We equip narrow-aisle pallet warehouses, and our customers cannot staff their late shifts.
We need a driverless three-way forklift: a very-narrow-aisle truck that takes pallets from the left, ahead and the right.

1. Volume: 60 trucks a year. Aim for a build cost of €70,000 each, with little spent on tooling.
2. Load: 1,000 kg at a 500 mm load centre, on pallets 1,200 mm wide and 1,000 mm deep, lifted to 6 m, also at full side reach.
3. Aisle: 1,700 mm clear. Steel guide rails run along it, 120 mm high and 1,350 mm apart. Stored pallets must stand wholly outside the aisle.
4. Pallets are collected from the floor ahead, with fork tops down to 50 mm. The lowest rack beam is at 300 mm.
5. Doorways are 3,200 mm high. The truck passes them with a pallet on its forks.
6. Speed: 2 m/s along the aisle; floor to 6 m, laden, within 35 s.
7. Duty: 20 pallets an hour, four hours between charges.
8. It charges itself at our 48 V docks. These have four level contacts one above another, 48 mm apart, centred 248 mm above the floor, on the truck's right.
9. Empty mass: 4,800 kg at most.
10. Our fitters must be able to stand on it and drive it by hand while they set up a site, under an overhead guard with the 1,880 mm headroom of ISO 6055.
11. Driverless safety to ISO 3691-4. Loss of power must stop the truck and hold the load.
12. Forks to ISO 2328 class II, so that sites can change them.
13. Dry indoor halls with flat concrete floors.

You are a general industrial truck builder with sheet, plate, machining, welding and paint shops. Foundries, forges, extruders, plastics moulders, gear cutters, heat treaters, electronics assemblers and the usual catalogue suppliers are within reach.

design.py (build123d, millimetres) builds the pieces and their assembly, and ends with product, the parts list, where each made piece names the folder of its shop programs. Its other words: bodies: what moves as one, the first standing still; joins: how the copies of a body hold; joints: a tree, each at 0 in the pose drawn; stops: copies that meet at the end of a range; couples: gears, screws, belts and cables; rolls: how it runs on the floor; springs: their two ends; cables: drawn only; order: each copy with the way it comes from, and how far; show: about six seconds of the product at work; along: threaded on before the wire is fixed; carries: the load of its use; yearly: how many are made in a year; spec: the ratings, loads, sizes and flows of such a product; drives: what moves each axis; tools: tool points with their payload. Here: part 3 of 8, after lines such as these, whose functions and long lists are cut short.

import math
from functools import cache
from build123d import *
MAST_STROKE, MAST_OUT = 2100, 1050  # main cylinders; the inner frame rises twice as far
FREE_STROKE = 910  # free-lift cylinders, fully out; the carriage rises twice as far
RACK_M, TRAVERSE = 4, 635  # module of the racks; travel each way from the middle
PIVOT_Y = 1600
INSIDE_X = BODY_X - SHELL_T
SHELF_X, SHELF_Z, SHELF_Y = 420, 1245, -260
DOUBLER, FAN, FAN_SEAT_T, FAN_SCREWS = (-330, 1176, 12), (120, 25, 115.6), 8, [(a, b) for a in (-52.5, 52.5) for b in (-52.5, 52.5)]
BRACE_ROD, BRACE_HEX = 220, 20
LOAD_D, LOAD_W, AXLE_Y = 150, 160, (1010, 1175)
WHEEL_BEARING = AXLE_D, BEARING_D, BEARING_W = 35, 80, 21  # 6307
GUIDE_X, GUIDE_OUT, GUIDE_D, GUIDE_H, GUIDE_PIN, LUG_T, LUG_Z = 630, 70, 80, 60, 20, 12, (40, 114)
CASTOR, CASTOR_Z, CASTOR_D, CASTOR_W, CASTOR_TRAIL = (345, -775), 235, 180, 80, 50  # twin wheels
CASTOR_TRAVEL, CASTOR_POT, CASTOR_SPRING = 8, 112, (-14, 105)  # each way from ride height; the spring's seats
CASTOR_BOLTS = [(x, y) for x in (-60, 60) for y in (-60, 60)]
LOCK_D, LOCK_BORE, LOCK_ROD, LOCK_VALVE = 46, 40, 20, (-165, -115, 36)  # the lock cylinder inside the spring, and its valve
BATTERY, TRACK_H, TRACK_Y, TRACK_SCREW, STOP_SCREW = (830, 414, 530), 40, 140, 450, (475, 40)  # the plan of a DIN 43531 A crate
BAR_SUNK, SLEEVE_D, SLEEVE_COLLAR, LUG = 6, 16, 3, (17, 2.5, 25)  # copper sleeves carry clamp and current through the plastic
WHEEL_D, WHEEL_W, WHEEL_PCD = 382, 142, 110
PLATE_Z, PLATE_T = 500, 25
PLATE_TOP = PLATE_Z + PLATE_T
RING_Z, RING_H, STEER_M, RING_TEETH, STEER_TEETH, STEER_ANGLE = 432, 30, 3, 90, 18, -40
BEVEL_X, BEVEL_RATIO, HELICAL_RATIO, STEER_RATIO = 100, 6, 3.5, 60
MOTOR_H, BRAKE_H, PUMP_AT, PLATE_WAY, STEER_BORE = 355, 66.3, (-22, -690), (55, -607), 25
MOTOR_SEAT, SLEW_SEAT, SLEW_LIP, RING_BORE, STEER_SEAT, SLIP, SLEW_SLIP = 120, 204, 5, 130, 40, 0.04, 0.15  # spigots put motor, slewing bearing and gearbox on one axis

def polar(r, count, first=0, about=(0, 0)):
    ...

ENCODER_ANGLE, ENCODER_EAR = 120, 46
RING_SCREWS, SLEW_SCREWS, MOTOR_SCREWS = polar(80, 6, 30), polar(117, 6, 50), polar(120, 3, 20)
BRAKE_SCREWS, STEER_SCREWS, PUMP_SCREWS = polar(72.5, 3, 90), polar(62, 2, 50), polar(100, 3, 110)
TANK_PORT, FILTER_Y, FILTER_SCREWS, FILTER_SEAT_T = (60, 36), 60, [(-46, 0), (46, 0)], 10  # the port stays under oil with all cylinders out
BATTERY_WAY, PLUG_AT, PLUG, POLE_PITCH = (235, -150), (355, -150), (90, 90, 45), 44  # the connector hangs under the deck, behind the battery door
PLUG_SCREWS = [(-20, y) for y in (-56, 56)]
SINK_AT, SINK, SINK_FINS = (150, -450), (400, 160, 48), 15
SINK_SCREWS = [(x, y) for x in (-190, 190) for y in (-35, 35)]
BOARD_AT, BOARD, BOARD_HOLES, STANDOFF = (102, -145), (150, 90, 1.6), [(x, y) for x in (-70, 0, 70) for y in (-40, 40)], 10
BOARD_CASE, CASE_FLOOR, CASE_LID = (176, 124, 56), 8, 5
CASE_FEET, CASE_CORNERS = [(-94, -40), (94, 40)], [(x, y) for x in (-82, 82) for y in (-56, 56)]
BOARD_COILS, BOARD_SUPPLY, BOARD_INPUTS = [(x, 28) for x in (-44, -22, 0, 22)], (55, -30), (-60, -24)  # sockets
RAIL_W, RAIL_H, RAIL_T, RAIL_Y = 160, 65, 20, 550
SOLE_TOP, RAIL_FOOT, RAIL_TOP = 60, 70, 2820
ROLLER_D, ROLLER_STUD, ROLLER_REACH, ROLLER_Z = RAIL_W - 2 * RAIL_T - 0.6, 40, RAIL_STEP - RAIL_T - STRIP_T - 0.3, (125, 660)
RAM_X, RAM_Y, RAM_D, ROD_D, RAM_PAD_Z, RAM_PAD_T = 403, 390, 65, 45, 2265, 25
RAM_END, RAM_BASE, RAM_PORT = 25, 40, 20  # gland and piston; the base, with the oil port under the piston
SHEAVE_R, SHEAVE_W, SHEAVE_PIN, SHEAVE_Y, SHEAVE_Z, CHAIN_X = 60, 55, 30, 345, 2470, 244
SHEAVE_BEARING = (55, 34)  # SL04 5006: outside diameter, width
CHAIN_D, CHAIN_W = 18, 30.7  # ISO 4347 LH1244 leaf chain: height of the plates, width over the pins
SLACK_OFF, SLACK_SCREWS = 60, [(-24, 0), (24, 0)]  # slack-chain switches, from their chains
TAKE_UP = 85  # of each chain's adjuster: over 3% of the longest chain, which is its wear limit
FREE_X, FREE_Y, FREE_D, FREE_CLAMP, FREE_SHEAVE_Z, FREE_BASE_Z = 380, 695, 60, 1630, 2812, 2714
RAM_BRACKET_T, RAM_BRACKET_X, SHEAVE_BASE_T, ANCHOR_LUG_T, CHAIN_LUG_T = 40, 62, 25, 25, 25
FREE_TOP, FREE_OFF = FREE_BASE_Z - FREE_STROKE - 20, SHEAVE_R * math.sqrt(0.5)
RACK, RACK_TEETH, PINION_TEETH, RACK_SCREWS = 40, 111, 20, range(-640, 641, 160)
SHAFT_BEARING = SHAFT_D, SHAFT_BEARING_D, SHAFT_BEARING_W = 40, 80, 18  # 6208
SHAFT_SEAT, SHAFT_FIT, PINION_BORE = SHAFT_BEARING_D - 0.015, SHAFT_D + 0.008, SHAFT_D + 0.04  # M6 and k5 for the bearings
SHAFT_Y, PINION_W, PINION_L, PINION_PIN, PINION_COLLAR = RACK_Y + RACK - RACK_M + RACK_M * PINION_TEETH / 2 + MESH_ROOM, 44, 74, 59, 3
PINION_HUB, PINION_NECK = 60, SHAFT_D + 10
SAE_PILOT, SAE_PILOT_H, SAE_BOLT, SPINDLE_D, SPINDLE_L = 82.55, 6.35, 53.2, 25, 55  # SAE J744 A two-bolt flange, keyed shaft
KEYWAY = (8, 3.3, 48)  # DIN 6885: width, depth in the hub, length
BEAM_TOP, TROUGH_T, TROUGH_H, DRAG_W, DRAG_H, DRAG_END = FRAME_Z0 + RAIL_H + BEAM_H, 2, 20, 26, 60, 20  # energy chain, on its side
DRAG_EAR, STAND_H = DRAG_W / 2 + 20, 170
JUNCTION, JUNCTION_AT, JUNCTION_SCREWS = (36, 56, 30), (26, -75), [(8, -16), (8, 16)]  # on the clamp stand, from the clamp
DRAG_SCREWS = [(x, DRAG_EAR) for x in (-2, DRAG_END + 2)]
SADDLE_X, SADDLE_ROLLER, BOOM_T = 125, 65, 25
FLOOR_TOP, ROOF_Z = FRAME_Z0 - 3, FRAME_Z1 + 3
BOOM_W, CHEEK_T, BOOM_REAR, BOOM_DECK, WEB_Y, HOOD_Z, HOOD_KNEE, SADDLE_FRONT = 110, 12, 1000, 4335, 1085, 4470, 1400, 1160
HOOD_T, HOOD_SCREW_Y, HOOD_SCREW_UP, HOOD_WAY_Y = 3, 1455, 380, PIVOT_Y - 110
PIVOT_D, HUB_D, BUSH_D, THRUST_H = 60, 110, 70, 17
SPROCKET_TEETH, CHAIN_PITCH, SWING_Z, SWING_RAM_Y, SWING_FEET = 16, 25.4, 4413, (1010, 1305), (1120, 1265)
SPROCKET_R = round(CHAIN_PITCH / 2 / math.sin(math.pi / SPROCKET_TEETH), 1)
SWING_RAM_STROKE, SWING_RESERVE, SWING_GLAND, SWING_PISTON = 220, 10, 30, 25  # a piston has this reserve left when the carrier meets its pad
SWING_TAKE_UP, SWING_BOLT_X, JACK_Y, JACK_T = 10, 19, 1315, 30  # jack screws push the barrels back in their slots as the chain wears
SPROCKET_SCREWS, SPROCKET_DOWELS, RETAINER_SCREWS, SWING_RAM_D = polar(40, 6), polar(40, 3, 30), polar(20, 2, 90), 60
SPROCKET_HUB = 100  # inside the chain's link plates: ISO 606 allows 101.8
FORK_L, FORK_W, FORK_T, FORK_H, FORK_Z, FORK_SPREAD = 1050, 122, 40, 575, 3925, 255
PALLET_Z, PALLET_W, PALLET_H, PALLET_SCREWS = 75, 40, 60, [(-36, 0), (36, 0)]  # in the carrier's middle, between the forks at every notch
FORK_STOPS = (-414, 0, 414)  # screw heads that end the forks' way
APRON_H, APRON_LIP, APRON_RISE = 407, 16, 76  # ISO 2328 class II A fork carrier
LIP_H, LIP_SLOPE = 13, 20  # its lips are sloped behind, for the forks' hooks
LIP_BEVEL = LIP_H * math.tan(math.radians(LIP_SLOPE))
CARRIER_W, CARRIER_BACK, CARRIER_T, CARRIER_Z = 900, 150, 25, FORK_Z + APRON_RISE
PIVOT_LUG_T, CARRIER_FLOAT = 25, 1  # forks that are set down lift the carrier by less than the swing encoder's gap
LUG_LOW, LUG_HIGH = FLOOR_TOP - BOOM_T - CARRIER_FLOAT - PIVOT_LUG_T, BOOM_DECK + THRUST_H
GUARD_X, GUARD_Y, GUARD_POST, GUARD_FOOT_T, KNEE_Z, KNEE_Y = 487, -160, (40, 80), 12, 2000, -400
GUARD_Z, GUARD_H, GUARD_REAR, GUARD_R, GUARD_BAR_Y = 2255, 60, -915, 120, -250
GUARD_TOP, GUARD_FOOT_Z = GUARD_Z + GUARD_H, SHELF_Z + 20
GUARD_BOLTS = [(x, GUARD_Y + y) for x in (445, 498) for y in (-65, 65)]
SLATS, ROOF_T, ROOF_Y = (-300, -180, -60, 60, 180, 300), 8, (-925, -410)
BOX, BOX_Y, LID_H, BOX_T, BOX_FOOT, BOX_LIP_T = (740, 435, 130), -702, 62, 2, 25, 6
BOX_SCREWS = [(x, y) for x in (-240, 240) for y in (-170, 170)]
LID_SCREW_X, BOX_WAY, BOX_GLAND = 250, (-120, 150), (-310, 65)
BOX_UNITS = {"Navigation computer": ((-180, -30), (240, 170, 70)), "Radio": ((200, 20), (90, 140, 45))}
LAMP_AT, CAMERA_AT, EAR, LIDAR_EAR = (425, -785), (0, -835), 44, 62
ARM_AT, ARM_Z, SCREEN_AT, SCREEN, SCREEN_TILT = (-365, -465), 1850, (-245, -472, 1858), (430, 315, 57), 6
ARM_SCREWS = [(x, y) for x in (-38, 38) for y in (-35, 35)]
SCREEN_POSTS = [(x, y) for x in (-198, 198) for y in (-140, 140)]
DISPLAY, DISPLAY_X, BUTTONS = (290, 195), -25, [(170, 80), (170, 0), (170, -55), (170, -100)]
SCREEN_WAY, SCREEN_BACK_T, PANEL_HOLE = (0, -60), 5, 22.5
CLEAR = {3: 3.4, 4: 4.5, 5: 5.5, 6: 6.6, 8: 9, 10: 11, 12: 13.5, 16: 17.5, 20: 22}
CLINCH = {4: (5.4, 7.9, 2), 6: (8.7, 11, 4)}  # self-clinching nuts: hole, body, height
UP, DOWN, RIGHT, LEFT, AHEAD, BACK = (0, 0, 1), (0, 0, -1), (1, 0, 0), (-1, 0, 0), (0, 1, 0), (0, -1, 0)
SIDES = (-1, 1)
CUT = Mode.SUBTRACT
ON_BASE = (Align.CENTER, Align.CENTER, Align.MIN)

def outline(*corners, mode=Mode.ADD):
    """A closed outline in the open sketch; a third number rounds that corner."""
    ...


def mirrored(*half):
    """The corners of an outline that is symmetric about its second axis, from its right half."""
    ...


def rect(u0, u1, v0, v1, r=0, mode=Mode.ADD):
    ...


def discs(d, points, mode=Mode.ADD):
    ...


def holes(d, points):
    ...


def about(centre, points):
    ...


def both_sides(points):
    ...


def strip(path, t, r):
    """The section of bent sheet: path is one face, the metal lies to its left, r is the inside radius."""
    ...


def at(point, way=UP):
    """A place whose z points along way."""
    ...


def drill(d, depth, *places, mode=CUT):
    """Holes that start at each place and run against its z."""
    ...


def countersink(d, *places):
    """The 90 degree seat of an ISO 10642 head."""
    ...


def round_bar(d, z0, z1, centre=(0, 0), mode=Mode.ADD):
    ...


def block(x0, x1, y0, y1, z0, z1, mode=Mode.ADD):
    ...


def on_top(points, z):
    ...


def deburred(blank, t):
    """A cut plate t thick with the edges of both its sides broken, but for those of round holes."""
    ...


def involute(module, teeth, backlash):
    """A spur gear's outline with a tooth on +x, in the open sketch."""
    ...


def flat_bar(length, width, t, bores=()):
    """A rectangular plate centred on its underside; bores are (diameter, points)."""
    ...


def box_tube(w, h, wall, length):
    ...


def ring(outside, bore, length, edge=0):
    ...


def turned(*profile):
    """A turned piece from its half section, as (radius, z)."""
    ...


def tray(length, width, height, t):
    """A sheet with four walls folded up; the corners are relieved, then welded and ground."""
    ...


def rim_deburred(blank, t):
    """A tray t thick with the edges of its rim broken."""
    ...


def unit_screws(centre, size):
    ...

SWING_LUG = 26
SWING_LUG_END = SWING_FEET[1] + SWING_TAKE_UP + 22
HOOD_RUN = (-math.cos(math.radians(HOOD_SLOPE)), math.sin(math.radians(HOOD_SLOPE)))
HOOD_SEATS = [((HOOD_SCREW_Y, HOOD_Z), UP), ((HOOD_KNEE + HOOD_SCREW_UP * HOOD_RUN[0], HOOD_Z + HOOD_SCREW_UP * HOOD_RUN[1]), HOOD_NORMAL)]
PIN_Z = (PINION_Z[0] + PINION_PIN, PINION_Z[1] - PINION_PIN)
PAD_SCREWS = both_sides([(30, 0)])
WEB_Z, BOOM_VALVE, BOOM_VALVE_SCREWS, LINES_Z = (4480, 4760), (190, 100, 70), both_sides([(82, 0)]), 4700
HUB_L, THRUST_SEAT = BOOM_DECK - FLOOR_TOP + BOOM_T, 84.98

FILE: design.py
def pivot_hub_blank():  # a recess on top takes the thrust bearing
    r, bore, seat = HUB_D / 2, BUSH_D / 2, THRUST_SEAT / 2
    return turned((bore + 1, 0), (r - 1, 0), (r, 1), (r, HUB_L + 3), (r - 1, HUB_L + 4), (seat + 0.5, HUB_L + 4), (seat, HUB_L + 3.5), (seat, HUB_L), (bore + 1, HUB_L), (bore, HUB_L - 1), (bore, 1))


NIPPLE_SEAT = at((0, HUB_D / 2, HUB_L / 2), AHEAD)


def make_pivot_hub():
    with BuildPart() as hub:
        add(pivot_hub_blank())
        drill(6, HUB_D / 2, NIPPLE_SEAT)  # grease way to the room between the bushes
    return hub.part


def make_pivot_bush():  # pressing closes its bore to 0.07 of play; the pair is honed in line in the welded boom
    return ring(BUSH_D + 0.09, PIVOT_D + 0.16, 50, 0.8)


SHAFT_Z, SHAFT_KEY_Z = (FLOOR_TOP - SHAFT_BEARING_W, ROOF_Z + SHAFT_BEARING_W), ROOF_Z + BOOM_T - 33


def pinion_shaft_blank():  # the motor's shaft is keyed into the top end
    r, length, bore = SHAFT_FIT / 2, SHAFT_Z[1] - SHAFT_Z[0], SPINDLE_D / 2
    return turned((0, 0), (r - 1, 0), (r, 1), (r, length - 1), (r - 1, length), (bore, length), (bore, length - SPINDLE_L - 5), (0, length - SPINDLE_L - 5))


def make_pinion_shaft():
    with BuildPart() as shaft:
        add(pinion_shaft_blank())
        drill(12, 2 * SHAFT_D, *[at((SHAFT_D, 0, z - SHAFT_Z[0]), RIGHT) for z in PIN_Z])
        block(0, SPINDLE_D / 2 + KEYWAY[1], -KEYWAY[0] / 2, KEYWAY[0] / 2, SHAFT_Z[1] - SHAFT_Z[0] - KEYWAY[2], SHAFT_Z[1] - SHAFT_Z[0], CUT)
    return shaft.part


def make_traverse_pinion():
    with BuildPart() as pinion:
        with BuildSketch():
            involute(RACK_M, PINION_TEETH, 0.2)
        extrude(amount=PINION_W)
        round_bar(PINION_HUB, PINION_W, PINION_L)
        round_bar(PINION_NECK, -PINION_COLLAR, 0)  # bears on the inner ring only
        round_bar(PINION_BORE, -PINION_COLLAR, PINION_L, mode=CUT)
        drill(12, 80, at((40, 0, PINION_PIN), RIGHT))
    return pinion.part


def boom_hood_blank():
    top = (SADDLE_FRONT - 8 * HOOD_RUN[0], ROOF_Z - 8 * HOOD_RUN[1])
    with BuildPart() as hood:
        with BuildSketch(Plane.YZ):
            strip([top, (HOOD_KNEE, HOOD_Z), (PIVOT_Y + BOOM_W + 3, HOOD_Z)], HOOD_T, HOOD_T)
        extrude(amount=BOOM_W + 3, both=True)
        with BuildSketch(Plane.XY.offset(HOOD_Z)):  # round nose, and the encoder's seat
            rect(-150, 150, PIVOT_Y, PIVOT_Y + 150)
            holes(2 * BOOM_W + 6, [(0, PIVOT_Y)])
            discs(30, [(0, PIVOT_Y)])
            discs(CLINCH[4][0], both_sides([(36, PIVOT_Y)]))
            discs(16, [(0, HOOD_WAY_Y)])
        extrude(amount=HOOD_T, mode=CUT)
        drill(CLEAR[6], HOOD_T, *[at((s * (BOOM_W - CHEEK_T / 2), *p), way) * Pos(0, 0, HOOD_T) for p, way in HOOD_SEATS for s in SIDES])
    return hood.part


def make_boom_hood():
    return deburred(boom_hood_blank(), HOOD_T)


def make_swing_pad():
    t = CARRIER_BACK - BOOM_W
    with BuildPart() as pad:
        add(flat_bar(100, 50, t, [(CLEAR[6], PAD_SCREWS)]))
        countersink(6, *on_top(PAD_SCREWS, t))
    return pad.part


# ======== Fork carrier; origin on the pivot's axis, forks to -x
def carrier_sketch(z0, z1):
    rect(-CARRIER_W / 2, CARRIER_W / 2, z0, z1, 6)
    with Locations((0, PALLET_Z)):
        RectangleRounded(PALLET_W + 6, PALLET_H + 6, 6, mode=CUT)
    for s in SIDES:
        for y0, y1 in ((90, 200), (300, 390)):
            rect(s * y0, s * y1, 100, APRON_H - 100, 12, mode=CUT)

def carrier_face_blank():
    with BuildPart() as face:
        with BuildSketch(Plane.YZ):
            carrier_sketch(0, APRON_H)
            for y in (k * FORK_SPREAD / 3 for k in range(-4, 5)):  # notches for the forks' lock pins
                rect(y - 6.25, y + 6.25, APRON_H - 13, APRON_H + 1, mode=CUT)
        extrude(amount=APRON_LIP)
    return face.part


def make_carrier_face():
    with BuildPart() as face:
        add(deburred(carrier_face_blank(), APRON_LIP))
        with BuildSketch(Plane.XZ):
            for edge, way in ((0, 1), (APRON_H, -1)):
                outline(*[(APRON_LIP - LIP_BEVEL, edge), (APRON_LIP, edge), (APRON_LIP, edge + way * LIP_H)][::way])
        extrude(amount=CARRIER_W, both=True, mode=CUT)
    return face.part


def carrier_back_blank():
    with BuildPart() as back:
        with BuildSketch(Plane.YZ):
            carrier_sketch(APRON_LIP, APRON_H - APRON_LIP)
        extrude(amount=CARRIER_T)
        drill(10, 26, *on_top([(CARRIER_T / 2, y) for y in FORK_STOPS], APRON_H - APRON_LIP))
        drill(5, CARRIER_T, *[at((CARRIER_T, *p), RIGHT) for p in about((0, PALLET_Z), PALLET_SCREWS)])
    return back.part


def make_carrier_back():
    return deburred(carrier_back_blank(), CARRIER_T)


def make_carrier_lug():
    with BuildPart() as lug:
        with BuildSketch():
            outline((-CARRIER_BACK, -85), (0, -65), (0, 65), (-CARRIER_BACK, 85))
            Circle(65)
            holes(PIVOT_D + 0.04, [(0, 0)])
            holes(10, SPROCKET_SCREWS)
            holes(12, SPROCKET_DOWELS)
        extrude(amount=PIVOT_LUG_T)
    return lug.part


SPROCKET_T, SPACER_H = 15, 14  # two plate wheels make a duplex sprocket
SPROCKET_Z = (SWING_Z - SPACER_H / 2 - SPROCKET_T, SWING_Z + SPACER_H / 2)
RETAINER_Z = SPROCKET_Z[1] + SPROCKET_T


def make_sprocket_spacer():
    with BuildPart() as spacer:
        add(ring(SPROCKET_HUB, PIVOT_D + 0.4, SPACER_H))
        drill(CLEAR[10], SPACER_H, *on_top(SPROCKET_SCREWS, SPACER_H))
        drill(12, SPACER_H, *on_top(SPROCKET_DOWELS, SPACER_H))
    return spacer.part


def make_swing_sprocket():  # for No. 80-2 chain
    with BuildPart() as sprocket:
        with BuildSketch():
            Circle(SPROCKET_R + 6)
            with PolarLocations(SPROCKET_R, SPROCKET_TEETH):
                Circle(8.1, mode=CUT)
                Polygon(*[(a, b) for b, a in mirrored((7.6, -2.8), (12, 9))], align=None, mode=CUT)
            holes(PIVOT_D + 0.4, [(0, 0)])
            holes(CLEAR[10], SPROCKET_SCREWS)
            holes(12, SPROCKET_DOWELS)
        extrude(amount=SPROCKET_T)
    return sprocket.part


def make_pivot_retainer():
    with BuildPart() as disc:
        with BuildSketch():
            Circle(SPROCKET_HUB / 2)
            holes(CLEAR[12], [(0, 0)])
            holes(CLEAR[10], SPROCKET_SCREWS + RETAINER_SCREWS)
        extrude(amount=8)
    return disc.part


def pivot_shaft_blank():
    r, length = PIVOT_D / 2, RETAINER_Z - LUG_LOW
    return turned((0, 0), (r - 2, 0), (r, 2), (r, length - 1), (r - 1, length), (6, length), (6, length - 28), (0, length - 28))


def make_pivot_shaft():
    with BuildPart() as shaft:
        add(pivot_shaft_blank())
        drill(10, 22, *on_top(RETAINER_SCREWS, RETAINER_Z - LUG_LOW))
    return shaft.part


# ======== Overhead guard, roof box and screen
def make_guard_foot():
    with BuildPart() as foot:
        with BuildSketch():
            rect(SHELF_X + 5 - GUARD_X, INSIDE_X - 9 - GUARD_X, -85, 85, 8)
            holes(CLEAR[12], about((-GUARD_X, -GUARD_Y), GUARD_BOLTS))
            holes(30, [(0, 0)])
        extrude(amount=GUARD_FOOT_T)
    return foot.part


POST_FOOT = GUARD_FOOT_Z + GUARD_FOOT_T
POST_WAY_Z = KNEE_Z - 50


def make_guard_post():
    with BuildPart() as post:
        add(box_tube(*GUARD_POST, 5, KNEE_Z - POST_FOOT))
        drill(20, 6, at((0, -GUARD_POST[1] / 2, POST_WAY_Z - POST_FOOT), BACK))
    return post.part


def guard_knee_blank():
    front, rear = GUARD_Y + GUARD_POST[1] / 2, GUARD_Y - GUARD_POST[1] / 2
    with BuildPart() as knee:
        with BuildSketch(Plane.YZ):
            outline((front, KNEE_Z), (front, GUARD_TOP - 100, 150), (rear - 10, GUARD_TOP + 8), (KNEE_Y, GUARD_TOP), (KNEE_Y, GUARD_Z), (rear, GUARD_Z, 140), (rear, KNEE_Z))
        extrude(amount=GUARD_POST[0] / 2, both=True)
    return knee.part


def make_guard_knee():
    return deburred(guard_knee_blank(), GUARD_POST[0])


def make_guard_rim():  # origin at its left end
    with BuildPart() as rim:
        with BuildLine():
            FilletPolyline((0, 0), (0, GUARD_REAR - KNEE_Y), (2 * GUARD_X, GUARD_REAR - KNEE_Y), (2 * GUARD_X, 0), radius=GUARD_R)
        with BuildSketch(Plane.XZ):
            RectangleRounded(GUARD_POST[0], GUARD_H, 8)
            RectangleRounded(GUARD_POST[0] - 8, GUARD_H - 8, 4, mode=CUT)
        sweep()
    return rim.part


def make_guard_bar():
    return box_tube(40, GUARD_H, 4, 2 * GUARD_X - GUARD_POST[0])


SLAT_Y = (GUARD_REAR + GUARD_POST[0] / 2, GUARD_BAR_Y - 20)


def make_guard_slat():
    return flat_bar(SLAT_Y[1] - SLAT_Y[0], GUARD_H - 10, 10)


LAMP_SCREWS, CAMERA_SCREWS = about(LAMP_AT, [(0, -EAR), (0, EAR)]), about(CAMERA_AT, [(0, -EAR), (0, EAR)])


def guard_roof_blank():
    with BuildPart() as roof:
        with BuildSketch():
            outline(*mirrored((GUARD_X + 5, ROOF_Y[1]), (GUARD_X + 5, ROOF_Y[0], GUARD_R + 5)))
            holes(8, about(ARM_AT, ARM_SCREWS) + about((0, BOX_Y), BOX_SCREWS))
            holes(5, LAMP_SCREWS + CAMERA_SCREWS)
            holes(20, [ARM_AT])
            holes(60, about((0, BOX_Y), [BOX_WAY]))
        extrude(amount=ROOF_T)
    return roof.part


def make_guard_roof():
    return deburred(guard_roof_blank(), ROOF_T)


def make_box_foot():
    return ring(30, CLEAR[8], BOX_FOOT)


def roof_box_blank():
    with BuildPart() as box:
        add(tray(*BOX, BOX_T))
        with BuildSketch(Plane.YZ):  # two square vents in each end
            with Locations(*both_sides([(165, 95)])), GridLocations(12, 12, 4, 4):
                Rectangle(9, 9)
        extrude(amount=BOX[0], both=True, mode=CUT)
        drill(CLEAR[8], BOX_T, *on_top(BOX_SCREWS, BOX_T))
        drill(30, BOX_T, at((BOX_GLAND[0], BOX[1] / 2, BOX_GLAND[1]), AHEAD))
        drill(CLINCH[4][0], BOX_T, *on_top([p for unit in BOX_UNITS.values() for p in unit_screws(*unit)], BOX_T))
        drill(50, BOX_T, Pos(*BOX_WAY, BOX_T))
    return box.part


def make_roof_box():
    return rim_deburred(roof_box_blank(), BOX_T)


def make_box_lip():
    return flat_bar(600, 50, BOX_LIP_T, [(5, both_sides([(LID_SCREW_X, 13)]))])


def make_end_lip():  # laps the lid's seam at the ends, above the vents
    return flat_bar(BOX[1] - 20, 24, BOX_T)


def box_lid_blank():
    with BuildPart() as lid:
        add(tray(BOX[0], BOX[1], LID_H, BOX_T))
        drill(CLEAR[5], BOX_T, *[at((s * LID_SCREW_X, t * BOX[1] / 2, LID_H - 12), (0, t, 0)) for s in SIDES for t in SIDES])
    return lid.part


def make_box_lid():
    return rim_deburred(box_lid_blank(), BOX_T)


def make_arm_head():
    return flat_bar(100, 94, 6, [(CLEAR[8], ARM_SCREWS), (20, [(0, 0)])])


def make_screen_arm():
    return box_tube(40, 40, 3, GUARD_TOP - 6 - ARM_Z)


def screen_back_x(z):
    """Where the outside of the tilted back plate lies at height z."""
    tilt = math.radians(SCREEN_TILT)
    return SCREEN_AT[0] - (SCREEN[2] + SCREEN_BACK_T) / math.cos(tilt) + (z - SCREEN_AT[2]) * math.tan(tilt)


def make_screen_bracket():  # x and z as in the truck, from the arm's lower corner
    x0 = ARM_AT[0] + 20
    with BuildPart() as bracket:
        with BuildSketch(Plane.XZ):
            outline((0, 5), (screen_back_x(ARM_Z - 20) - x0, -20), (screen_back_x(ARM_Z + 70) - x0, 70), (0, 70))
        extrude(amount=4, both=True)
    return bracket.part


def screen_back_blank():
    return flat_bar(SCREEN[0], SCREEN[1], SCREEN_BACK_T, [(CLEAR[6], SCREEN_POSTS), (20, [SCREEN_WAY])])


def make_screen_back():
    return deburred(screen_back_blank(), SCREEN_BACK_T)


DISPLAY_SCREWS = about((DISPLAY_X, 0), [(s * (DISPLAY[0] / 2 - 7), t * (DISPLAY[1] / 2 - 7)) for s in SIDES for t in SIDES])


def make_screen_case():  # seen from inside, its front on z = 0
    with BuildPart() as case:
        add(tray(*SCREEN, BOX_T))
        with BuildSketch():
            with Locations((-DISPLAY_X, 0)):
                RectangleRounded(DISPLAY[0] - 29, DISPLAY[1] - 29, 2)
            discs(PANEL_HOLE, [(-a, b) for a, b in BUTTONS])
            discs(CLINCH[4][0], [(-a, b) for a, b in DISPLAY_SCREWS])
        extrude(amount=BOX_T, mode=CUT)
    return case.part


# ======== Standard parts
SOCKET_HEAD = {3: 5.5, 4: 7, 5: 8.5, 6: 10, 8: 13, 10: 16, 12: 18, 16: 24, 20: 30}
HEX = {8: (13, 5.3, 6.8), 10: (16, 6.4, 8.4), 12: (18, 7.5, 10.8), 16: (24, 10, 14.8), 20: (30, 12.5, 18), 24: (36, 15, 21.5)}  # across flats, head, nut
BUTTON_HEAD = {3: (5.7, 1.65), 4: (7.6, 2.2), 5: (9.5, 2.75), 6: (10.5, 3.3), 8: (14, 4.4)}


def hexagon(flats, z0, z1, mode=Mode.ADD):
    with BuildSketch(Plane.XY.offset(z0), mode=Mode.PRIVATE) as shape:
        RegularPolygon(flats / 2, 6, major_radius=False)
    extrude(shape.sketch, amount=z1 - z0, mode=mode)


@cache
def make_screw(name):
    """An ISO screw by its name, such as "ISO4762 M8x16"."""
    kind, size = name.split(" M")
    d, length = map(int, size.split("x"))
    with BuildPart() as screw:
        round_bar(d, -length, 0)
        if kind == "ISO4762":
            round_bar(SOCKET_HEAD[d], 0, d)
            hexagon(0.8 * d, d / 2, d, CUT)
        elif kind == "ISO4017":
            hexagon(HEX[d][0], 0, HEX[d][1])
        elif kind == "ISO7380":
            wide, high = BUTTON_HEAD[d]
            add(turned((0, 0), (wide / 2, 0), (wide / 2, 0.15 * high), (0.4 * wide, 0.65 * high), (0.22 * wide, high), (0, high)))
        elif kind == "ISO10642":
            Cone(d / 2, 1.12 * d, 0.62 * d, align=(Align.CENTER, Align.CENTER, Align.MAX))
            hexagon(0.6 * d, -0.4 * d, 0, CUT)
    return screw.part


def make_nut(d):
    with BuildPart() as nut:
        hexagon(HEX[d][0], 0, HEX[d][2])
        round_bar(d, 0, HEX[d][2], mode=CUT)
    return nut.part


def make_clinch_nut(d):
    hole, body, high = CLINCH[d]
    return turned((d / 2, -0.9), (hole / 2, -0.9), (hole / 2, 0), (body / 2, 0), (body / 2, high), (d / 2, high))


def make_lock_nut():  # ISO 10511 M4
    with BuildPart() as nut:
        hexagon(7, 0, 3.2)
        round_bar(6.6, 3.2, 5)
        round_bar(4, 0, 5, mode=CUT)
    return nut.part


def make_grease_nipple():
    with BuildPart() as nipple:
        hexagon(7, 0, 3)
        add(turned((0, -5.5), (3, -5.5), (3, 3), (2.2, 5), (3.25, 8), (2, 10.5), (0, 10.5)))
    return nipple.part


def make_rod(d, z0, z1):
    with BuildPart() as rod:
        round_bar(d, z0, z1)
    return rod.part


CIRCLIPS = {20: (19, 1.2, 4, 2.6, 3.6), 25: (23.9, 1.2, 4.4, 3, 3.6), 30: (28.6, 1.5, 5, 3.5, 4.2)}  # DIN 471: groove, thickness, lug, back, gap


def make_circlip(d):
    groove, t, lug, back, gap = CIRCLIPS[d]
    r, across = groove / 2, gap / 2 + 2
    with BuildPart() as clip:
        with BuildSketch():
            discs(groove + 1.6 * back, [(0, 0.2 * back)])
            rect(-gap / 2 - 4, gap / 2 + 4, -0.6 * r, -groove)
            Circle(r + lug, mode=Mode.INTERSECT)
            Circle(r, mode=CUT)
            rect(-gap / 2, gap / 2, 0, -groove, mode=CUT)
            holes(2, both_sides([(across, -math.sqrt((r + lug - 2) ** 2 - across**2))]))
        extrude(amount=t)
    return clip.part


def make_key():
    with BuildPart() as key:
        with BuildSketch():
            SlotOverall(28, 8)
        extrude(amount=7)
    return key.part


def make_standoff():
    with BuildPart() as standoff:
        hexagon(5.5, 0, STANDOFF)
        round_bar(3, -6, 0)
        round_bar(3, STANDOFF - 7, STANDOFF, mode=CUT)
    return standoff.part


def make_grommet(hole, wall, way):
    r = hole / 2
    return turned((way / 2, 2), (r + 3, 2, 1), (r + 3, 0), (r, 0), (r, -wall), (r + 0.8, -wall), (r - 1, -wall - 2.5), (way / 2, -wall - 2.5))


def make_panel_nut():
    with BuildPart() as nut:
        hexagon(27, 0, 5)
        round_bar(22, 0, 5, mode=CUT)
    return nut.part


def make_cable_lug():  # right-angle tube lug; its palm lies under z = 0
    reach, palm, tube = LUG
    with BuildPart() as lug:
        with BuildSketch():
            with Locations((reach / 2, 0)):
                SlotCenterToCenter(reach, 16)
            holes(8.4, [(0, 0)])
        extrude(amount=-palm)
        add(Pos(reach, 0, -tube) * ring(13, 10.2, tube - palm))
    return lug.part


# ======== Bought units: wheels and drive
def make_load_wheel():
    r, w = LOAD_D / 2, LOAD_W / 2
    seat, shoulder, floor = BEARING_D / 2 - 0.008, BEARING_D / 2 - 3.5, w - BEARING_W  # 80 M7
    return turned((seat, -w), (r, -w, 4), (r, w, 4), (seat, w), (seat, floor), (shoulder, floor), (shoulder, -floor), (seat, -floor))


def race(radius, width, gap=0):
    """The line where a ball bearing's two halves meet; the balls go with the inner one."""
    return [(radius, 0), (radius, 3 - gap), (radius + 7, 3 - gap), (radius + 7, width - 3 + gap), (radius, width - 3 + gap), (radius, width)]


def make_bearing_inner(bore, outside, width):
    return turned((bore / 2, 0), *race((bore + outside) / 4 - 3.5, width), (bore / 2, width))


def make_bearing_outer(bore, outside, width):
    return turned((outside / 2, 0), *race((bore + outside) / 4 - 3.45, width, 0.05), (outside / 2, width))


def make_guide_roller():
    return turned((GUIDE_PIN / 2 + 0.05, 0), (GUIDE_D / 2, 0, 6), (GUIDE_D / 2, GUIDE_H + 1, 6), (GUIDE_PIN / 2 + 0.05, GUIDE_H + 1))


PLUNGER_D, PLUNGER_LIP, CASTOR_PLATE_T = 92, 68, 12
PLUNGER_FLANGE = -CASTOR_PLATE_T - CASTOR_TRAVEL
SWIVEL_Z = PLUNGER_FLANGE - 8
LOCK_PISTON = (36, 52)


def make_castor_top():  # mounting plate and spring pot
    with BuildPart() as top:
        block(-75, 75, -75, 75, -CASTOR_PLATE_T, 0)
        round_bar(CASTOR_POT, 0, CASTOR_SPRING[1] + 10)
        round_bar(PLUNGER_D, -CASTOR_PLATE_T, CASTOR_SPRING[1], mode=CUT)
        round_bar(PLUNGER_D + 8, PLUNGER_LIP - CASTOR_TRAVEL, CASTOR_SPRING[1], mode=CUT)
        drill(12, CASTOR_PLATE_T, *on_top(CASTOR_BOLTS, 0))
        block(LOCK_VALVE[1], -75, -20, 20, -CASTOR_PLATE_T, 0)  # oil ways to the lock valve
    return top.part


def make_castor_lock():  # hangs in the spring; oil passes from one side of its piston to the other only through the valve
    with BuildPart() as lock:
        round_bar(LOCK_D, LOCK_PISTON[0] - 28, CASTOR_SPRING[1])
        round_bar(LOCK_BORE, LOCK_PISTON[0] - 12, LOCK_PISTON[1] + 12, mode=CUT)
        round_bar(LOCK_ROD + 0.1, LOCK_PISTON[0] - 28, CASTOR_SPRING[1] - 4, mode=CUT)
    return lock.part


def make_lock_piston():  # its rod runs through, so both sides move the same oil
    with BuildPart() as piston:
        round_bar(LOCK_ROD, CASTOR_SPRING[0], CASTOR_SPRING[1] - 16)
        round_bar(LOCK_BORE - 0.1, *LOCK_PISTON)
    return piston.part


def make_lock_valve():  # a seat valve that shuts without current
    x0, x1, high = LOCK_VALVE
    with BuildPart() as valve:
        block(x0, x1, -20, 20, -high, 0)
        drill(high - 4, 50, at(((x0 + x1) / 2, 70, -high / 2), AHEAD), mode=Mode.ADD)
    return valve.part


def make_castor_plunger():  # its flange ends the way up, its lip the way down
    r, floor = PLUNGER_D / 2 - 0.04, CASTOR_SPRING[0]
    return turned((0, SWIVEL_Z - 10), (15, SWIVEL_Z - 10), (15, SWIVEL_Z), (55, SWIVEL_Z), (55, PLUNGER_FLANGE), (r, PLUNGER_FLANGE), (r, PLUNGER_LIP), (r + 3.5, PLUNGER_LIP),
                  (r + 3.5, PLUNGER_LIP + 6), (41, PLUNGER_LIP + 6), (41, floor), (0, floor))


def make_castor_spring():  # wire 16, 4.5 active coils, free length 137
    return ring(80, 48, CASTOR_SPRING[1] - CASTOR_SPRING[0])


def make_castor_fork():
    axle, half = CASTOR_D / 2 - CASTOR_Z, CASTOR_W + 1.5
    with BuildPart() as fork:
        for x in (half, -half - 10):
            with BuildSketch(Plane.YZ.offset(x)):
                outline((45, SWIVEL_Z - 2), (-60, SWIVEL_Z - 2), (-CASTOR_TRAIL - 32, axle - 28, 15), (-CASTOR_TRAIL + 28, axle - 28, 15))
            extrude(amount=10)
        block(-half, half, -60, 45, SWIVEL_Z - 18, SWIVEL_Z - 2)
        round_bar(124, SWIVEL_Z - 18, SWIVEL_Z - 0.1)
        round_bar(30.2, SWIVEL_Z - 10.1, SWIVEL_Z - 0.1, mode=CUT)
        drill(30, 2 * half, at((half, -CASTOR_TRAIL, axle), RIGHT), mode=Mode.ADD)
    return fork.part


def make_castor_wheel():
    r, w = CASTOR_D / 2, CASTOR_W / 2
    return turned((15.05, -w), (r, -w, 8), (r, w, 8), (15.05, w))


def make_drive_wheel():  # z along the axle, toward the gearbox
    r, w = WHEEL_D / 2, WHEEL_W / 2
    with BuildPart() as wheel:
        add(turned((35.05, 2), (148, 2), (148, -w), (r, -w, 12), (r, w, 12), (148, w), (148, 14), (35.05, 14)))
        drill(CLEAR[12], 12, *on_top(polar(WHEEL_PCD / 2, 5), 14))
    return wheel.part


def make_gear_case():
    axle = at((152, 0, WHEEL_D / 2), RIGHT)
    with BuildPart() as case:
        with BuildSketch(Plane.XY.offset(386)):
            Circle(98)
            discs(172, [(BEVEL_X, 0)])
        extrude(amount=30)
        round_bar(190, 416, RING_Z)
        round_bar(RING_BORE - SLIP, RING_Z, RING_Z + RING_H + 10)  # pilot for the ring gear and the slewing bearing
        block(75, 150, -60, 60, WHEEL_D / 2, 390)
        drill(200, 77, axle, mode=Mode.ADD)
        drill(110, 113, axle, mode=Mode.ADD)
        drill(180, 66, axle * Pos(0, 0, -8))
        drill(50.1, 110, axle * Pos(0, 0, -4))
        round_bar(42, 230, 300, (BEVEL_X, 0), CUT)
        round_bar(30.1, 300, 392, (BEVEL_X, 0), CUT)
        round_bar(160, 392, 411, (BEVEL_X, 0), CUT)
        round_bar(60, 392, RING_Z + RING_H + 10, mode=CUT)
        drill(10, 20, *on_top(RING_SCREWS, RING_Z))
    return case.part


def make_output_shaft():  # wheel flange, shaft and crown wheel
    with BuildPart() as shaft:
        add(turned((0, 4), (35, 4), (35, 14), (75, 14), (75, 38.8), (25, 38.8), (25, 121), (85, 121), (85, 140), (25, 140), (25, 147.8), (0, 147.8)))
        drill(12, 24.8, *on_top(polar(WHEEL_PCD / 2, 5), 38.8))
    return shaft.part


def make_bevel_shaft():  # bevel pinion and helical wheel
    return turned((0, 235), (14, 235), (20, 275), (15, 275), (15, 392.2), (78, 392.2), (78, 410), (0, 410))


SLEW_Z, SLEW_H = RING_Z + RING_H, PLATE_Z - RING_Z - RING_H


def make_slewing_inner():
    with BuildPart() as inner:
        add(turned((RING_BORE / 2, 0), (95, 0), (95, 14), (100, 19), (95, 24), (95, SLEW_H - 5), (RING_BORE / 2, SLEW_H - 5)))
        drill(CLEAR[10], SLEW_H, *on_top(RING_SCREWS, SLEW_H))
        drill(17, 17, *on_top(RING_SCREWS, SLEW_H))
    return inner.part


def make_slewing_outer():
    lip, top = (SLEW_SEAT - SLEW_SLIP) / 2, SLEW_H + SLEW_LIP - 0.5
    with BuildPart() as outer:
        add(turned((95.1, 5), (130, 5), (130, SLEW_H), (lip, SLEW_H), (lip, top - 0.8), (lip - 0.8, top), (95.1, top), (95.1, 24), (100.1, 19), (95.1, 14)))
        drill(10, 25, *on_top(SLEW_SCREWS, SLEW_H))
    return outer.part


def motor_body(d, height, lugs):
    """An upright AC motor: feet, stator, ribbed end shield and a terminal box toward +y."""
    with BuildPart() as motor:
        round_bar(d, 0, height)
        for x, y in lugs:
            with BuildSketch():
                with Locations((x / 2, y / 2)):
                    SlotCenterToCenter(math.hypot(x, y), 30, rotation=math.degrees(math.atan2(y, x)))
            extrude(amount=15)
        with BuildSketch(Plane.XY.offset(height - 75)):
            with PolarLocations(d / 2, 20, 9):
                Rectangle(12, 10)
        extrude(amount=55, mode=CUT)
        block(-45, 45, 0, d / 2 + 30, height - 150, height - 85)
        drill(CLEAR[12], 15, *on_top(lugs, 15))
    return motor.part


def make_traction_stator():
    with BuildPart() as stator:
        add(motor_body(200, MOTOR_H, MOTOR_SCREWS))
        round_bar(MOTOR_SEAT - SLIP, -12, 0)
        round_bar(45.1, -12, 40, mode=CUT)
        round_bar(111, 40, MOTOR_H - 60, mode=CUT)
        round_bar(30.1, 0, MOTOR_H, mode=CUT)
        drill(8, 18, *on_top(BRAKE_SCREWS, MOTOR_H))
    return stator.part


def make_input_pinion():  # helical pinion, pressed onto the motor's shaft
    return turned((0, 392.5), (21, 392.5), (21, 410.5), (24, 414), (24, RING_Z + 8), (12.5, RING_Z + 8), (12.5, 402), (0, 402))


def make_traction_rotor():
    low, neck = 404 - PLATE_TOP, RING_Z + 8 - PLATE_TOP
    return turned((0, low), (11.5, low), (12.5, low + 1), (12.5, neck), (22.5, neck), (22.5, 40.2), (55, 40.2), (55, MOTOR_H - 60.2), (15, MOTOR_H - 60.2), (15, MOTOR_H + 32), (0, MOTOR_H + 32))


def make_brake_body():
    with BuildPart() as brake:
        round_bar(165, 11.2, BRAKE_H)
        drill(13, BRAKE_H, *on_top(BRAKE_SCREWS, BRAKE_H), mode=Mode.ADD)
        round_bar(48.2, 0, BRAKE_H, mode=CUT)
        drill(8.4, BRAKE_H, *on_top(BRAKE_SCREWS, BRAKE_H))
    return brake.part


def make_brake_disc():
    return turned((15, 0.1), (65, 0.1), (65, 11.1), (24, 11.1), (24, 30), (15, 30))


def make_steering_motor():
    spigot = (STEER_SEAT - SLIP) / 2
    with BuildPart() as motor:
        add(turned((15.05, -10), (spigot, -10), (spigot, 0), (42, 0), (42, 120), (52, 126), (52, 150), (49, 150), (49, 270), (52, 270), (52, 310), (30, 310), (30, 335), (0, 335), (0, 60), (15.05, 60)))
        with BuildSketch():
            SlotCenterToCenter(124, 26, rotation=50)
            Circle(16, mode=CUT)
        extrude(amount=12)
        drill(CLEAR[10], 12, *on_top(STEER_SCREWS, 12))
    return motor.part


KEY_SEAT = Pos(STEER_BORE / 2 - 4, 0, 16) * Rot(0, 90, 0)


def make_steering_shaft():  # z = 0 under the pinion
    r, groove, top = STEER_BORE / 2, CIRCLIPS[STEER_BORE][0] / 2, PLATE_TOP - RING_Z + 60
    with BuildPart() as shaft:
        add(turned((0, -5), (r, -5), (r, -1.3), (groove, -1.3), (groove, 0), (r, 0), (r, RING_H + 2), (15, RING_H + 2), (15, top), (0, top)))
        with Locations(KEY_SEAT):
            add(make_key(), mode=CUT)
    return shaft.part


ENCODER_H, MEASURE_Z = 60, RING_Z + 10 - PLATE_TOP


def make_steering_encoder():
    with BuildPart() as encoder:
        add(flanged([(0, -10), (29, -10), (29, 0), (36, 0), (36, 6), (29, 6), (29, ENCODER_H), (0, ENCODER_H)], ENCODER_EAR, 5))
        round_bar(10.1, -10, 30, mode=CUT)
    return encoder.part


def make_measuring_pinion():  # on the encoder's shaft
    with BuildPart() as pinion:
        with BuildSketch(Plane.XY.offset(MEASURE_Z)):
            involute(STEER_M, STEER_TEETH, 0.2)
        extrude(amount=10)
        round_bar(20, MEASURE_Z, -10.1)
        round_bar(10, -10.1, 29.9)
    return pinion.part


PUMP_H = 340


def make_pump_set():
    with BuildPart() as pump:
        add(Rot(0, 0, 110 + 180 - 90) * motor_body(170, PUMP_H, polar(100, 3, -90)))
        block(-45, 45, -42, 42, PUMP_H, PUMP_H + 110)
    return pump.part


def make_battery():
    with BuildPart() as battery:
        Box(*BATTERY, align=ON_BASE)
        with BuildSketch(Plane.XY.offset(BATTERY[2])):  # the seam of its sealed lid
            RectangleRounded(BATTERY[0] - 20, BATTERY[1] - 20, 12)
            RectangleRounded(BATTERY[0] - 26, BATTERY[1] - 26, 9, mode=CUT)
        extrude(amount=-3, mode=CUT)
    return battery.part


PLUG_END = PLUG[0] / 2 + 35


def make_battery_socket():  # the truck's half; it hangs from z = 0 and opens toward the door
    with BuildPart() as half:
        block(-PLUG[0] / 2, PLUG[0] / 2, -PLUG[1] / 2, PLUG[1] / 2, -PLUG[2], 0)
        block(PLUG_SCREWS[0][0] - 10, PLUG_SCREWS[0][0] + 10, -64, 64, -6, 0)
        block(5, PLUG[0] / 2, 5 - PLUG[1] / 2, PLUG[1] / 2 - 5, 5 - PLUG[2], -5, CUT)
        drill(CLEAR[6], 6, *on_top(PLUG_SCREWS, 0))
        with BuildSketch(Plane.XY.offset(-15)):  # two latch arms hook behind the battery's half
            for s in SIDES:
                outline(*[(x, s * (PLUG[1] / 2 + y)) for x, y in ((20, 0), (PLUG_END, 0), (PLUG_END, -0.7), (PLUG_END + 6, 1), (PLUG_END + 6, 2.5), (20, 2.5))][::s])
        extrude(amount=-15)
    return half.part


def make_battery_plug():  # the battery's half, with a grip on its underside
    with BuildPart() as half:
        block(5, PLUG[0] / 2, 5 - PLUG[1] / 2, PLUG[1] / 2 - 5, 5 - PLUG[2], -5)
        block(PLUG[0] / 2, PLUG_END, -PLUG[1] / 2, PLUG[1] / 2, -PLUG[2], -3)
        block(PLUG_END - 12, PLUG_END, -40, 40, -PLUG[2] - 18, -PLUG[2])
    return half.part


def make_heat_sink():  # it hangs from z = 0; a blower at its left end drives air along the fins
    long, wide, high = SINK
    with BuildPart() as sink:
        block(-long / 2, long / 2, -wide / 2, wide / 2, -6, 0)
        with BuildSketch():
            with Locations((25, 0)), GridLocations(0, (wide - 3) / (SINK_FINS - 1), 1, SINK_FINS):
                Rectangle(long - 90, 3)
        extrude(amount=-high)
        block(20 - long / 2, 70 - long / 2, -wide / 2, wide / 2, -high, 0)
        drill(CLEAR[6], 6, *on_top(SINK_SCREWS, 0))
    return sink.part


def make_board_case():
    long, wide, high = BOARD_CASE
    with BuildPart() as case:
        with BuildSketch():
            RectangleRounded(long, wide, 6)
        extrude(amount=high)
        with BuildSketch():
            for x, y in CASE_FEET:
                rect(x - 9, x + 9, y - 9, y + 9, 3)
            holes(CLEAR[4], CASE_FEET)
        extrude(amount=4)
        with BuildSketch(Plane.XY.offset(CASE_FLOOR)):
            Rectangle(long - 8, wide - 8)
            holes(12, CASE_CORNERS)
        extrude(amount=high, mode=CUT)
        drill(3, CASE_FLOOR - 1, *on_top(BOARD_HOLES, CASE_FLOOR))
        drill(4, 14, *on_top(CASE_CORNERS, high))
    return case.part


def make_case_lid():  # with its moulded-in seal and a gland for each cable
    glands = [*BOARD_COILS, BOARD_SUPPLY, BOARD_INPUTS]
    with BuildPart() as lid:
        with BuildSketch():
            RectangleRounded(*BOARD_CASE[:2], 6)
            holes(CLEAR[4], CASE_CORNERS)
        extrude(amount=CASE_LID)
        drill(16, 12, *on_top(glands, CASE_LID + 12), mode=Mode.ADD)
        drill(6.2, CASE_LID + 12, *on_top(glands, CASE_LID + 12))
    return lid.part


def make_roller_track():
    with BuildPart() as track:
        block(-TRACK_SCREW - 15, TRACK_SCREW + 15, -28, 28, 0, 5)
        for s in SIDES:
            block(-410, 410, s * 24, s * 28, 0, TRACK_H - 8)
        drill(34, 50, *[at((x, 25, TRACK_H - 17), AHEAD) for x in range(-385, 386, 110)], mode=Mode.ADD)
        drill(CLEAR[10], 5, *on_top(both_sides([(TRACK_SCREW, 0)]), 5))
    return track.part


def add_sockets(ends):
    """A socket or port for each (cable diameter, place), in the open part."""
    for d, place in ends:
        add(place * ring(d + 6.5, d + 0.5, 8))


def make_unit(size, bolt=6, ends=()):
    """A cased unit on a base plate with two screw holes."""
    with BuildPart() as unit:
        Box(size[0], size[1], 6, align=ON_BASE)
        with BuildSketch():
            RectangleRounded(size[0] - 36, size[1], 6)
        extrude(amount=size[2])
        add_sockets(ends)
        drill(CLEAR[bolt], 6, *on_top(unit_screws((0, 0), size), 6))
    return unit.part


def make_boom_valve(ends):
    with BuildPart() as valve:
        add(flat_bar(*BOOM_VALVE, [(CLEAR[6], BOOM_VALVE_SCREWS)]))
        add_sockets(ends)
    return valve.part


def make_oil_filter():
    with BuildPart() as oil:
        round_bar(60, -150, 0)
        round_bar(76, 0, 55)
        block(-54, 54, -12, 12, 0, 9)
        drill(CLEAR[5], 9, *on_top(FILTER_SCREWS, 9))
    return oil.part


def make_fan():
    side, deep, duct = FAN
    with BuildPart() as fan:
        with BuildSketch():
            RectangleRounded(side, side, 6)
            holes(duct, [(0, 0)])
            holes(4.3, FAN_SCREWS)
        extrude(amount=deep)
        round_bar(42, 0, deep - 0.5)
        with BuildSketch():  # struts
            Rectangle(side - 2, 4)
            Rectangle(4, side - 2)
        extrude(amount=3.4)
        with PolarLocations(37, 7), Locations(Pos(0, 0, 14) * Rot(38, 0, 0)):
            Box(36, 28, 1.5)
    return fan.part


def make_fan_grille():
    with BuildPart() as grille:
        with BuildSketch():
            for angle in (45, -45):
                Rectangle(math.dist(FAN_SCREWS[0], FAN_SCREWS[3]), 2, rotation=angle)
            discs(8.5, FAN_SCREWS)
            holes(CLEAR[4], FAN_SCREWS)
        extrude(amount=4)
        for d in range(24, 121, 16):
            add(Pos(0, 0, 2) * ring(d, d - 4, 2))
    return grille.part

# ======== Bought units: mast and head
def make_roller_hub():  # weld-on stud, journal, and the side-thrust roller, whose eccentric sets the side play
    stud = ROLLER_STUD / 2 - 0.03
    with BuildPart() as hub:
        add(turned((0, -RAIL_T), (stud - 1, -RAIL_T), (stud, 1 - RAIL_T), (stud, 0), (42, 0), (42, 7), (37.5, 7), (37.5, 39), (0, 39)))
        drill(40, 36, at((18, 0, ROLLER_REACH - 20), RIGHT), mode=Mode.ADD)
    return hub.part


def make_roller_ring():
    return turned((37.55, 7.1), (ROLLER_D / 2, 7.1, 3), (ROLLER_D / 2, 41, 3), (37.55, 41))


def barrel(d, stroke, way, reach):
    """The oil comes in through the base, under the piston; a breather vents the room above it."""
    length = RAM_BASE + stroke + 2 * RAM_END
    port = at((way[0] * reach, way[1] * reach, RAM_PORT), way)
    with BuildPart() as tube:
        round_bar(d, 0, length)
        drill(22, reach, port, mode=Mode.ADD)
        round_bar(50, RAM_BASE, length - RAM_END, mode=CUT)
        round_bar(ROD_D + 0.1, RAM_BASE, length, mode=CUT)
        round_bar(12, 0, 23, mode=CUT)
        drill(10, reach - 12, port)
        round_bar(10, RAM_PORT, RAM_BASE, (17 * way[0], 17 * way[1]), CUT)
        drill(3, d / 2, at((way[0] * d / 2, way[1] * d / 2, length - RAM_END - 2), way))
    return tube.part


MAIN_REACH, ELBOW = RAM_D / 2 + 12, 52


def make_main_barrel():
    return barrel(RAM_D, MAST_STROKE, BACK, MAIN_REACH)


def make_main_rod():  # z = 0 at its top
    foot = SOLE_TOP + RAM_BASE - RAM_PAD_Z
    return turned((0, foot), (24.95, foot), (24.95, foot + RAM_END), (ROD_D / 2, foot + RAM_END), (ROD_D / 2, 0), (10, 0), (10, -35), (0, -35))


def make_free_barrel():
    with BuildPart() as tube:
        add(barrel(FREE_D, FREE_STROKE, RIGHT, ELBOW + 11))
        round_bar(12, RAM_PORT - 6, RAM_PORT + 6, (ELBOW + 7, 0))  # the elbow is plugged, and open below
        round_bar(10, 0, RAM_PORT, (ELBOW, 0), CUT)
    return tube.part


def make_free_rod():  # z = 0 at its shoulder
    foot = FREE_TOP - 2 * RAM_END - FREE_BASE_Z
    return turned((0, foot), (24.95, foot), (24.95, foot + RAM_END), (ROD_D / 2, foot + RAM_END), (ROD_D / 2, 0), (12, 0), (12, SHEAVE_BASE_T - 1), (0, SHEAVE_BASE_T - 1))


def make_sheave_hub():
    w, r, b = SHEAVE_W / 2, SHEAVE_BEARING[0] / 2, SHEAVE_BEARING[1] / 2
    return turned((SHEAVE_PIN / 2, -w), (21, -w), (21, -b), (r, -b), (r, b), (21, b), (21, w), (SHEAVE_PIN / 2, w))


def make_sheave_wheel():  # ISO 4347: the groove is 1.1 times the chain's width, the tread over five pitches across
    tread, rim, groove = SHEAVE_R - CHAIN_D / 2, SHEAVE_R + 6, round(1.1 * CHAIN_W) / 2
    w, r, b = groove + 6, SHEAVE_BEARING[0] / 2 + 0.05, SHEAVE_BEARING[1] / 2 + 0.1
    return turned((24, -w), (rim, -w), (rim, -groove - 1), (tread, -groove), (tread, groove), (rim, groove + 1), (rim, w), (24, w), (24, b), (r, b), (r, -b), (24, -b))


ANCHOR_H, ANCHOR_NECK, ANCHOR_STUD, ADJUSTER_STUD = 82, 22, 70, 90


def make_brace_rod():  # right-hand below its hexagon, left-hand above
    with BuildPart() as rod:
        round_bar(24, -BRACE_ROD / 2, BRACE_ROD / 2)
        hexagon(30, -BRACE_HEX / 2, BRACE_HEX / 2)
    return rod.part


def make_chain_anchor(stud=ANCHOR_STUD, take_up=0):
    with BuildPart() as anchor:
        round_bar(16, -stud, ANCHOR_NECK + take_up)
        block(-CHAIN_W / 2, CHAIN_W / 2, -11, 11, ANCHOR_NECK + take_up, ANCHOR_H + take_up)
    return anchor.part


def make_chain_adjuster():  # drawn for a new chain; its nuts draw it down as the chain wears
    return make_chain_anchor(ADJUSTER_STUD, TAKE_UP)


SLACK_H = 115


def make_slack_switch():  # its roller lever leans on the chain, ahead of it
    roller = SLACK_OFF - CHAIN_D / 2 - 9
    with BuildPart() as switch:
        add(flat_bar(62, 30, 5, [(CLEAR[5], SLACK_SCREWS)]))
        block(-15, 15, -15, 15, 0, SLACK_H)
        block(-4, 4, 15, roller, SLACK_H - 14, SLACK_H - 4)
        drill(18, 24, at((12, roller, SLACK_H - 9), RIGHT), mode=Mode.ADD)
    return switch.part


def make_junction():
    with BuildPart() as box:
        with BuildSketch():
            RectangleRounded(*JUNCTION[:2], 3)
            holes(CLEAR[4], JUNCTION_SCREWS)
        extrude(amount=JUNCTION[2])
    return box.part


def make_drag_bend():
    with BuildPart() as bend:
        with BuildSketch(Plane.YZ):
            rect(SHEAVE_R - DRAG_W / 2, SHEAVE_R + DRAG_W / 2, 0, DRAG_H)
            rect(SHEAVE_R - DRAG_W / 2 + 4, SHEAVE_R + DRAG_W / 2 - 4, 4, DRAG_H - 4, mode=CUT)
        revolve(axis=Axis.Z, revolution_arc=180)
    return bend.part


def make_drag_end():
    with BuildPart() as end:
        with BuildSketch(Plane.YZ):
            rect(-DRAG_W / 2, DRAG_W / 2, 0, DRAG_H)
            rect(4 - DRAG_W / 2, DRAG_W / 2 - 4, 4, DRAG_H - 4, mode=CUT)
        extrude(amount=DRAG_END)
        block(-9, DRAG_END + 9, DRAG_EAR - 7, DRAG_EAR + 7, 0, 6)
        block(0, DRAG_END, DRAG_W / 2, DRAG_EAR, 0, 6)
        drill(CLEAR[5], 6, *on_top(DRAG_SCREWS, 6))
    return end.part


SWING_BARREL = SWING_RAM_Y[1] - SWING_RAM_Y[0]
CLEVIS_END = SWING_RESERVE + 29


def make_swing_barrel():  # z along the rod, from the gland; its slotted lug points to +x
    feet = [y - SWING_RAM_Y[1] for y in SWING_FEET]
    with BuildPart() as tube:
        round_bar(SWING_RAM_D, -SWING_BARREL, 0)
        block(0, SPROCKET_R - 3, -SWING_LUG / 2, SWING_LUG / 2, feet[0] - 22, SWING_LUG_END - SWING_RAM_Y[1])
        round_bar(50, -SWING_GLAND - SWING_PISTON - SWING_RAM_STROKE, -SWING_GLAND, mode=CUT)
        round_bar(22.1, -SWING_GLAND, 0, mode=CUT)
        with BuildSketch(Plane.XZ):
            with Locations(*[(SPROCKET_R - SWING_BOLT_X, z + SWING_TAKE_UP / 2) for z in feet]):
                SlotCenterToCenter(SWING_TAKE_UP, CLEAR[16], rotation=90)
        extrude(amount=SWING_LUG, both=True, mode=CUT)
    return tube.part


def make_swing_rod():  # drawn in as far as the carrier's pad lets it, z from the gland
    face = SWING_RESERVE - SWING_GLAND - SWING_RAM_STROKE
    with BuildPart() as rod:
        round_bar(49.9, face - SWING_PISTON, face)
        round_bar(22, face, SWING_RESERVE + 3)
        block(-11, 11, -15, 15, SWING_RESERVE + 3, CLEVIS_END)
    return rod.part


def make_traverse_motor():
    with BuildPart() as motor:
        with BuildSketch():
            SlotCenterToCenter(2 * SAE_BOLT, 32)
            Circle(48)
        extrude(amount=14)
        round_bar(SAE_PILOT - 0.05, -SAE_PILOT_H, 0)
        round_bar(80, 14, 125)
        block(-35, 35, 0, 48, 30, 90)
        round_bar(SPINDLE_D + 0.1, -SAE_PILOT_H, 50, mode=CUT)
        round_bar(SPINDLE_D + 10.2, 19.9, 50, mode=CUT)
        drill(CLEAR[12], 14, *on_top(both_sides([(SAE_BOLT, 0)]), 14))
    return motor.part


SPINDLE_KEY = Pos(SPINDLE_D / 2 - 4, 0, SHAFT_KEY_Z - ROOF_Z - BOOM_T) * Rot(0, 90, 0)


def make_traverse_spindle():
    with BuildPart() as spindle:
        round_bar(SPINDLE_D - 0.02, -SPINDLE_L, 20)
        round_bar(SPINDLE_D + 10, 20, 49.8)
        with Locations(SPINDLE_KEY):
            add(make_key(), mode=CUT)
    return spindle.part
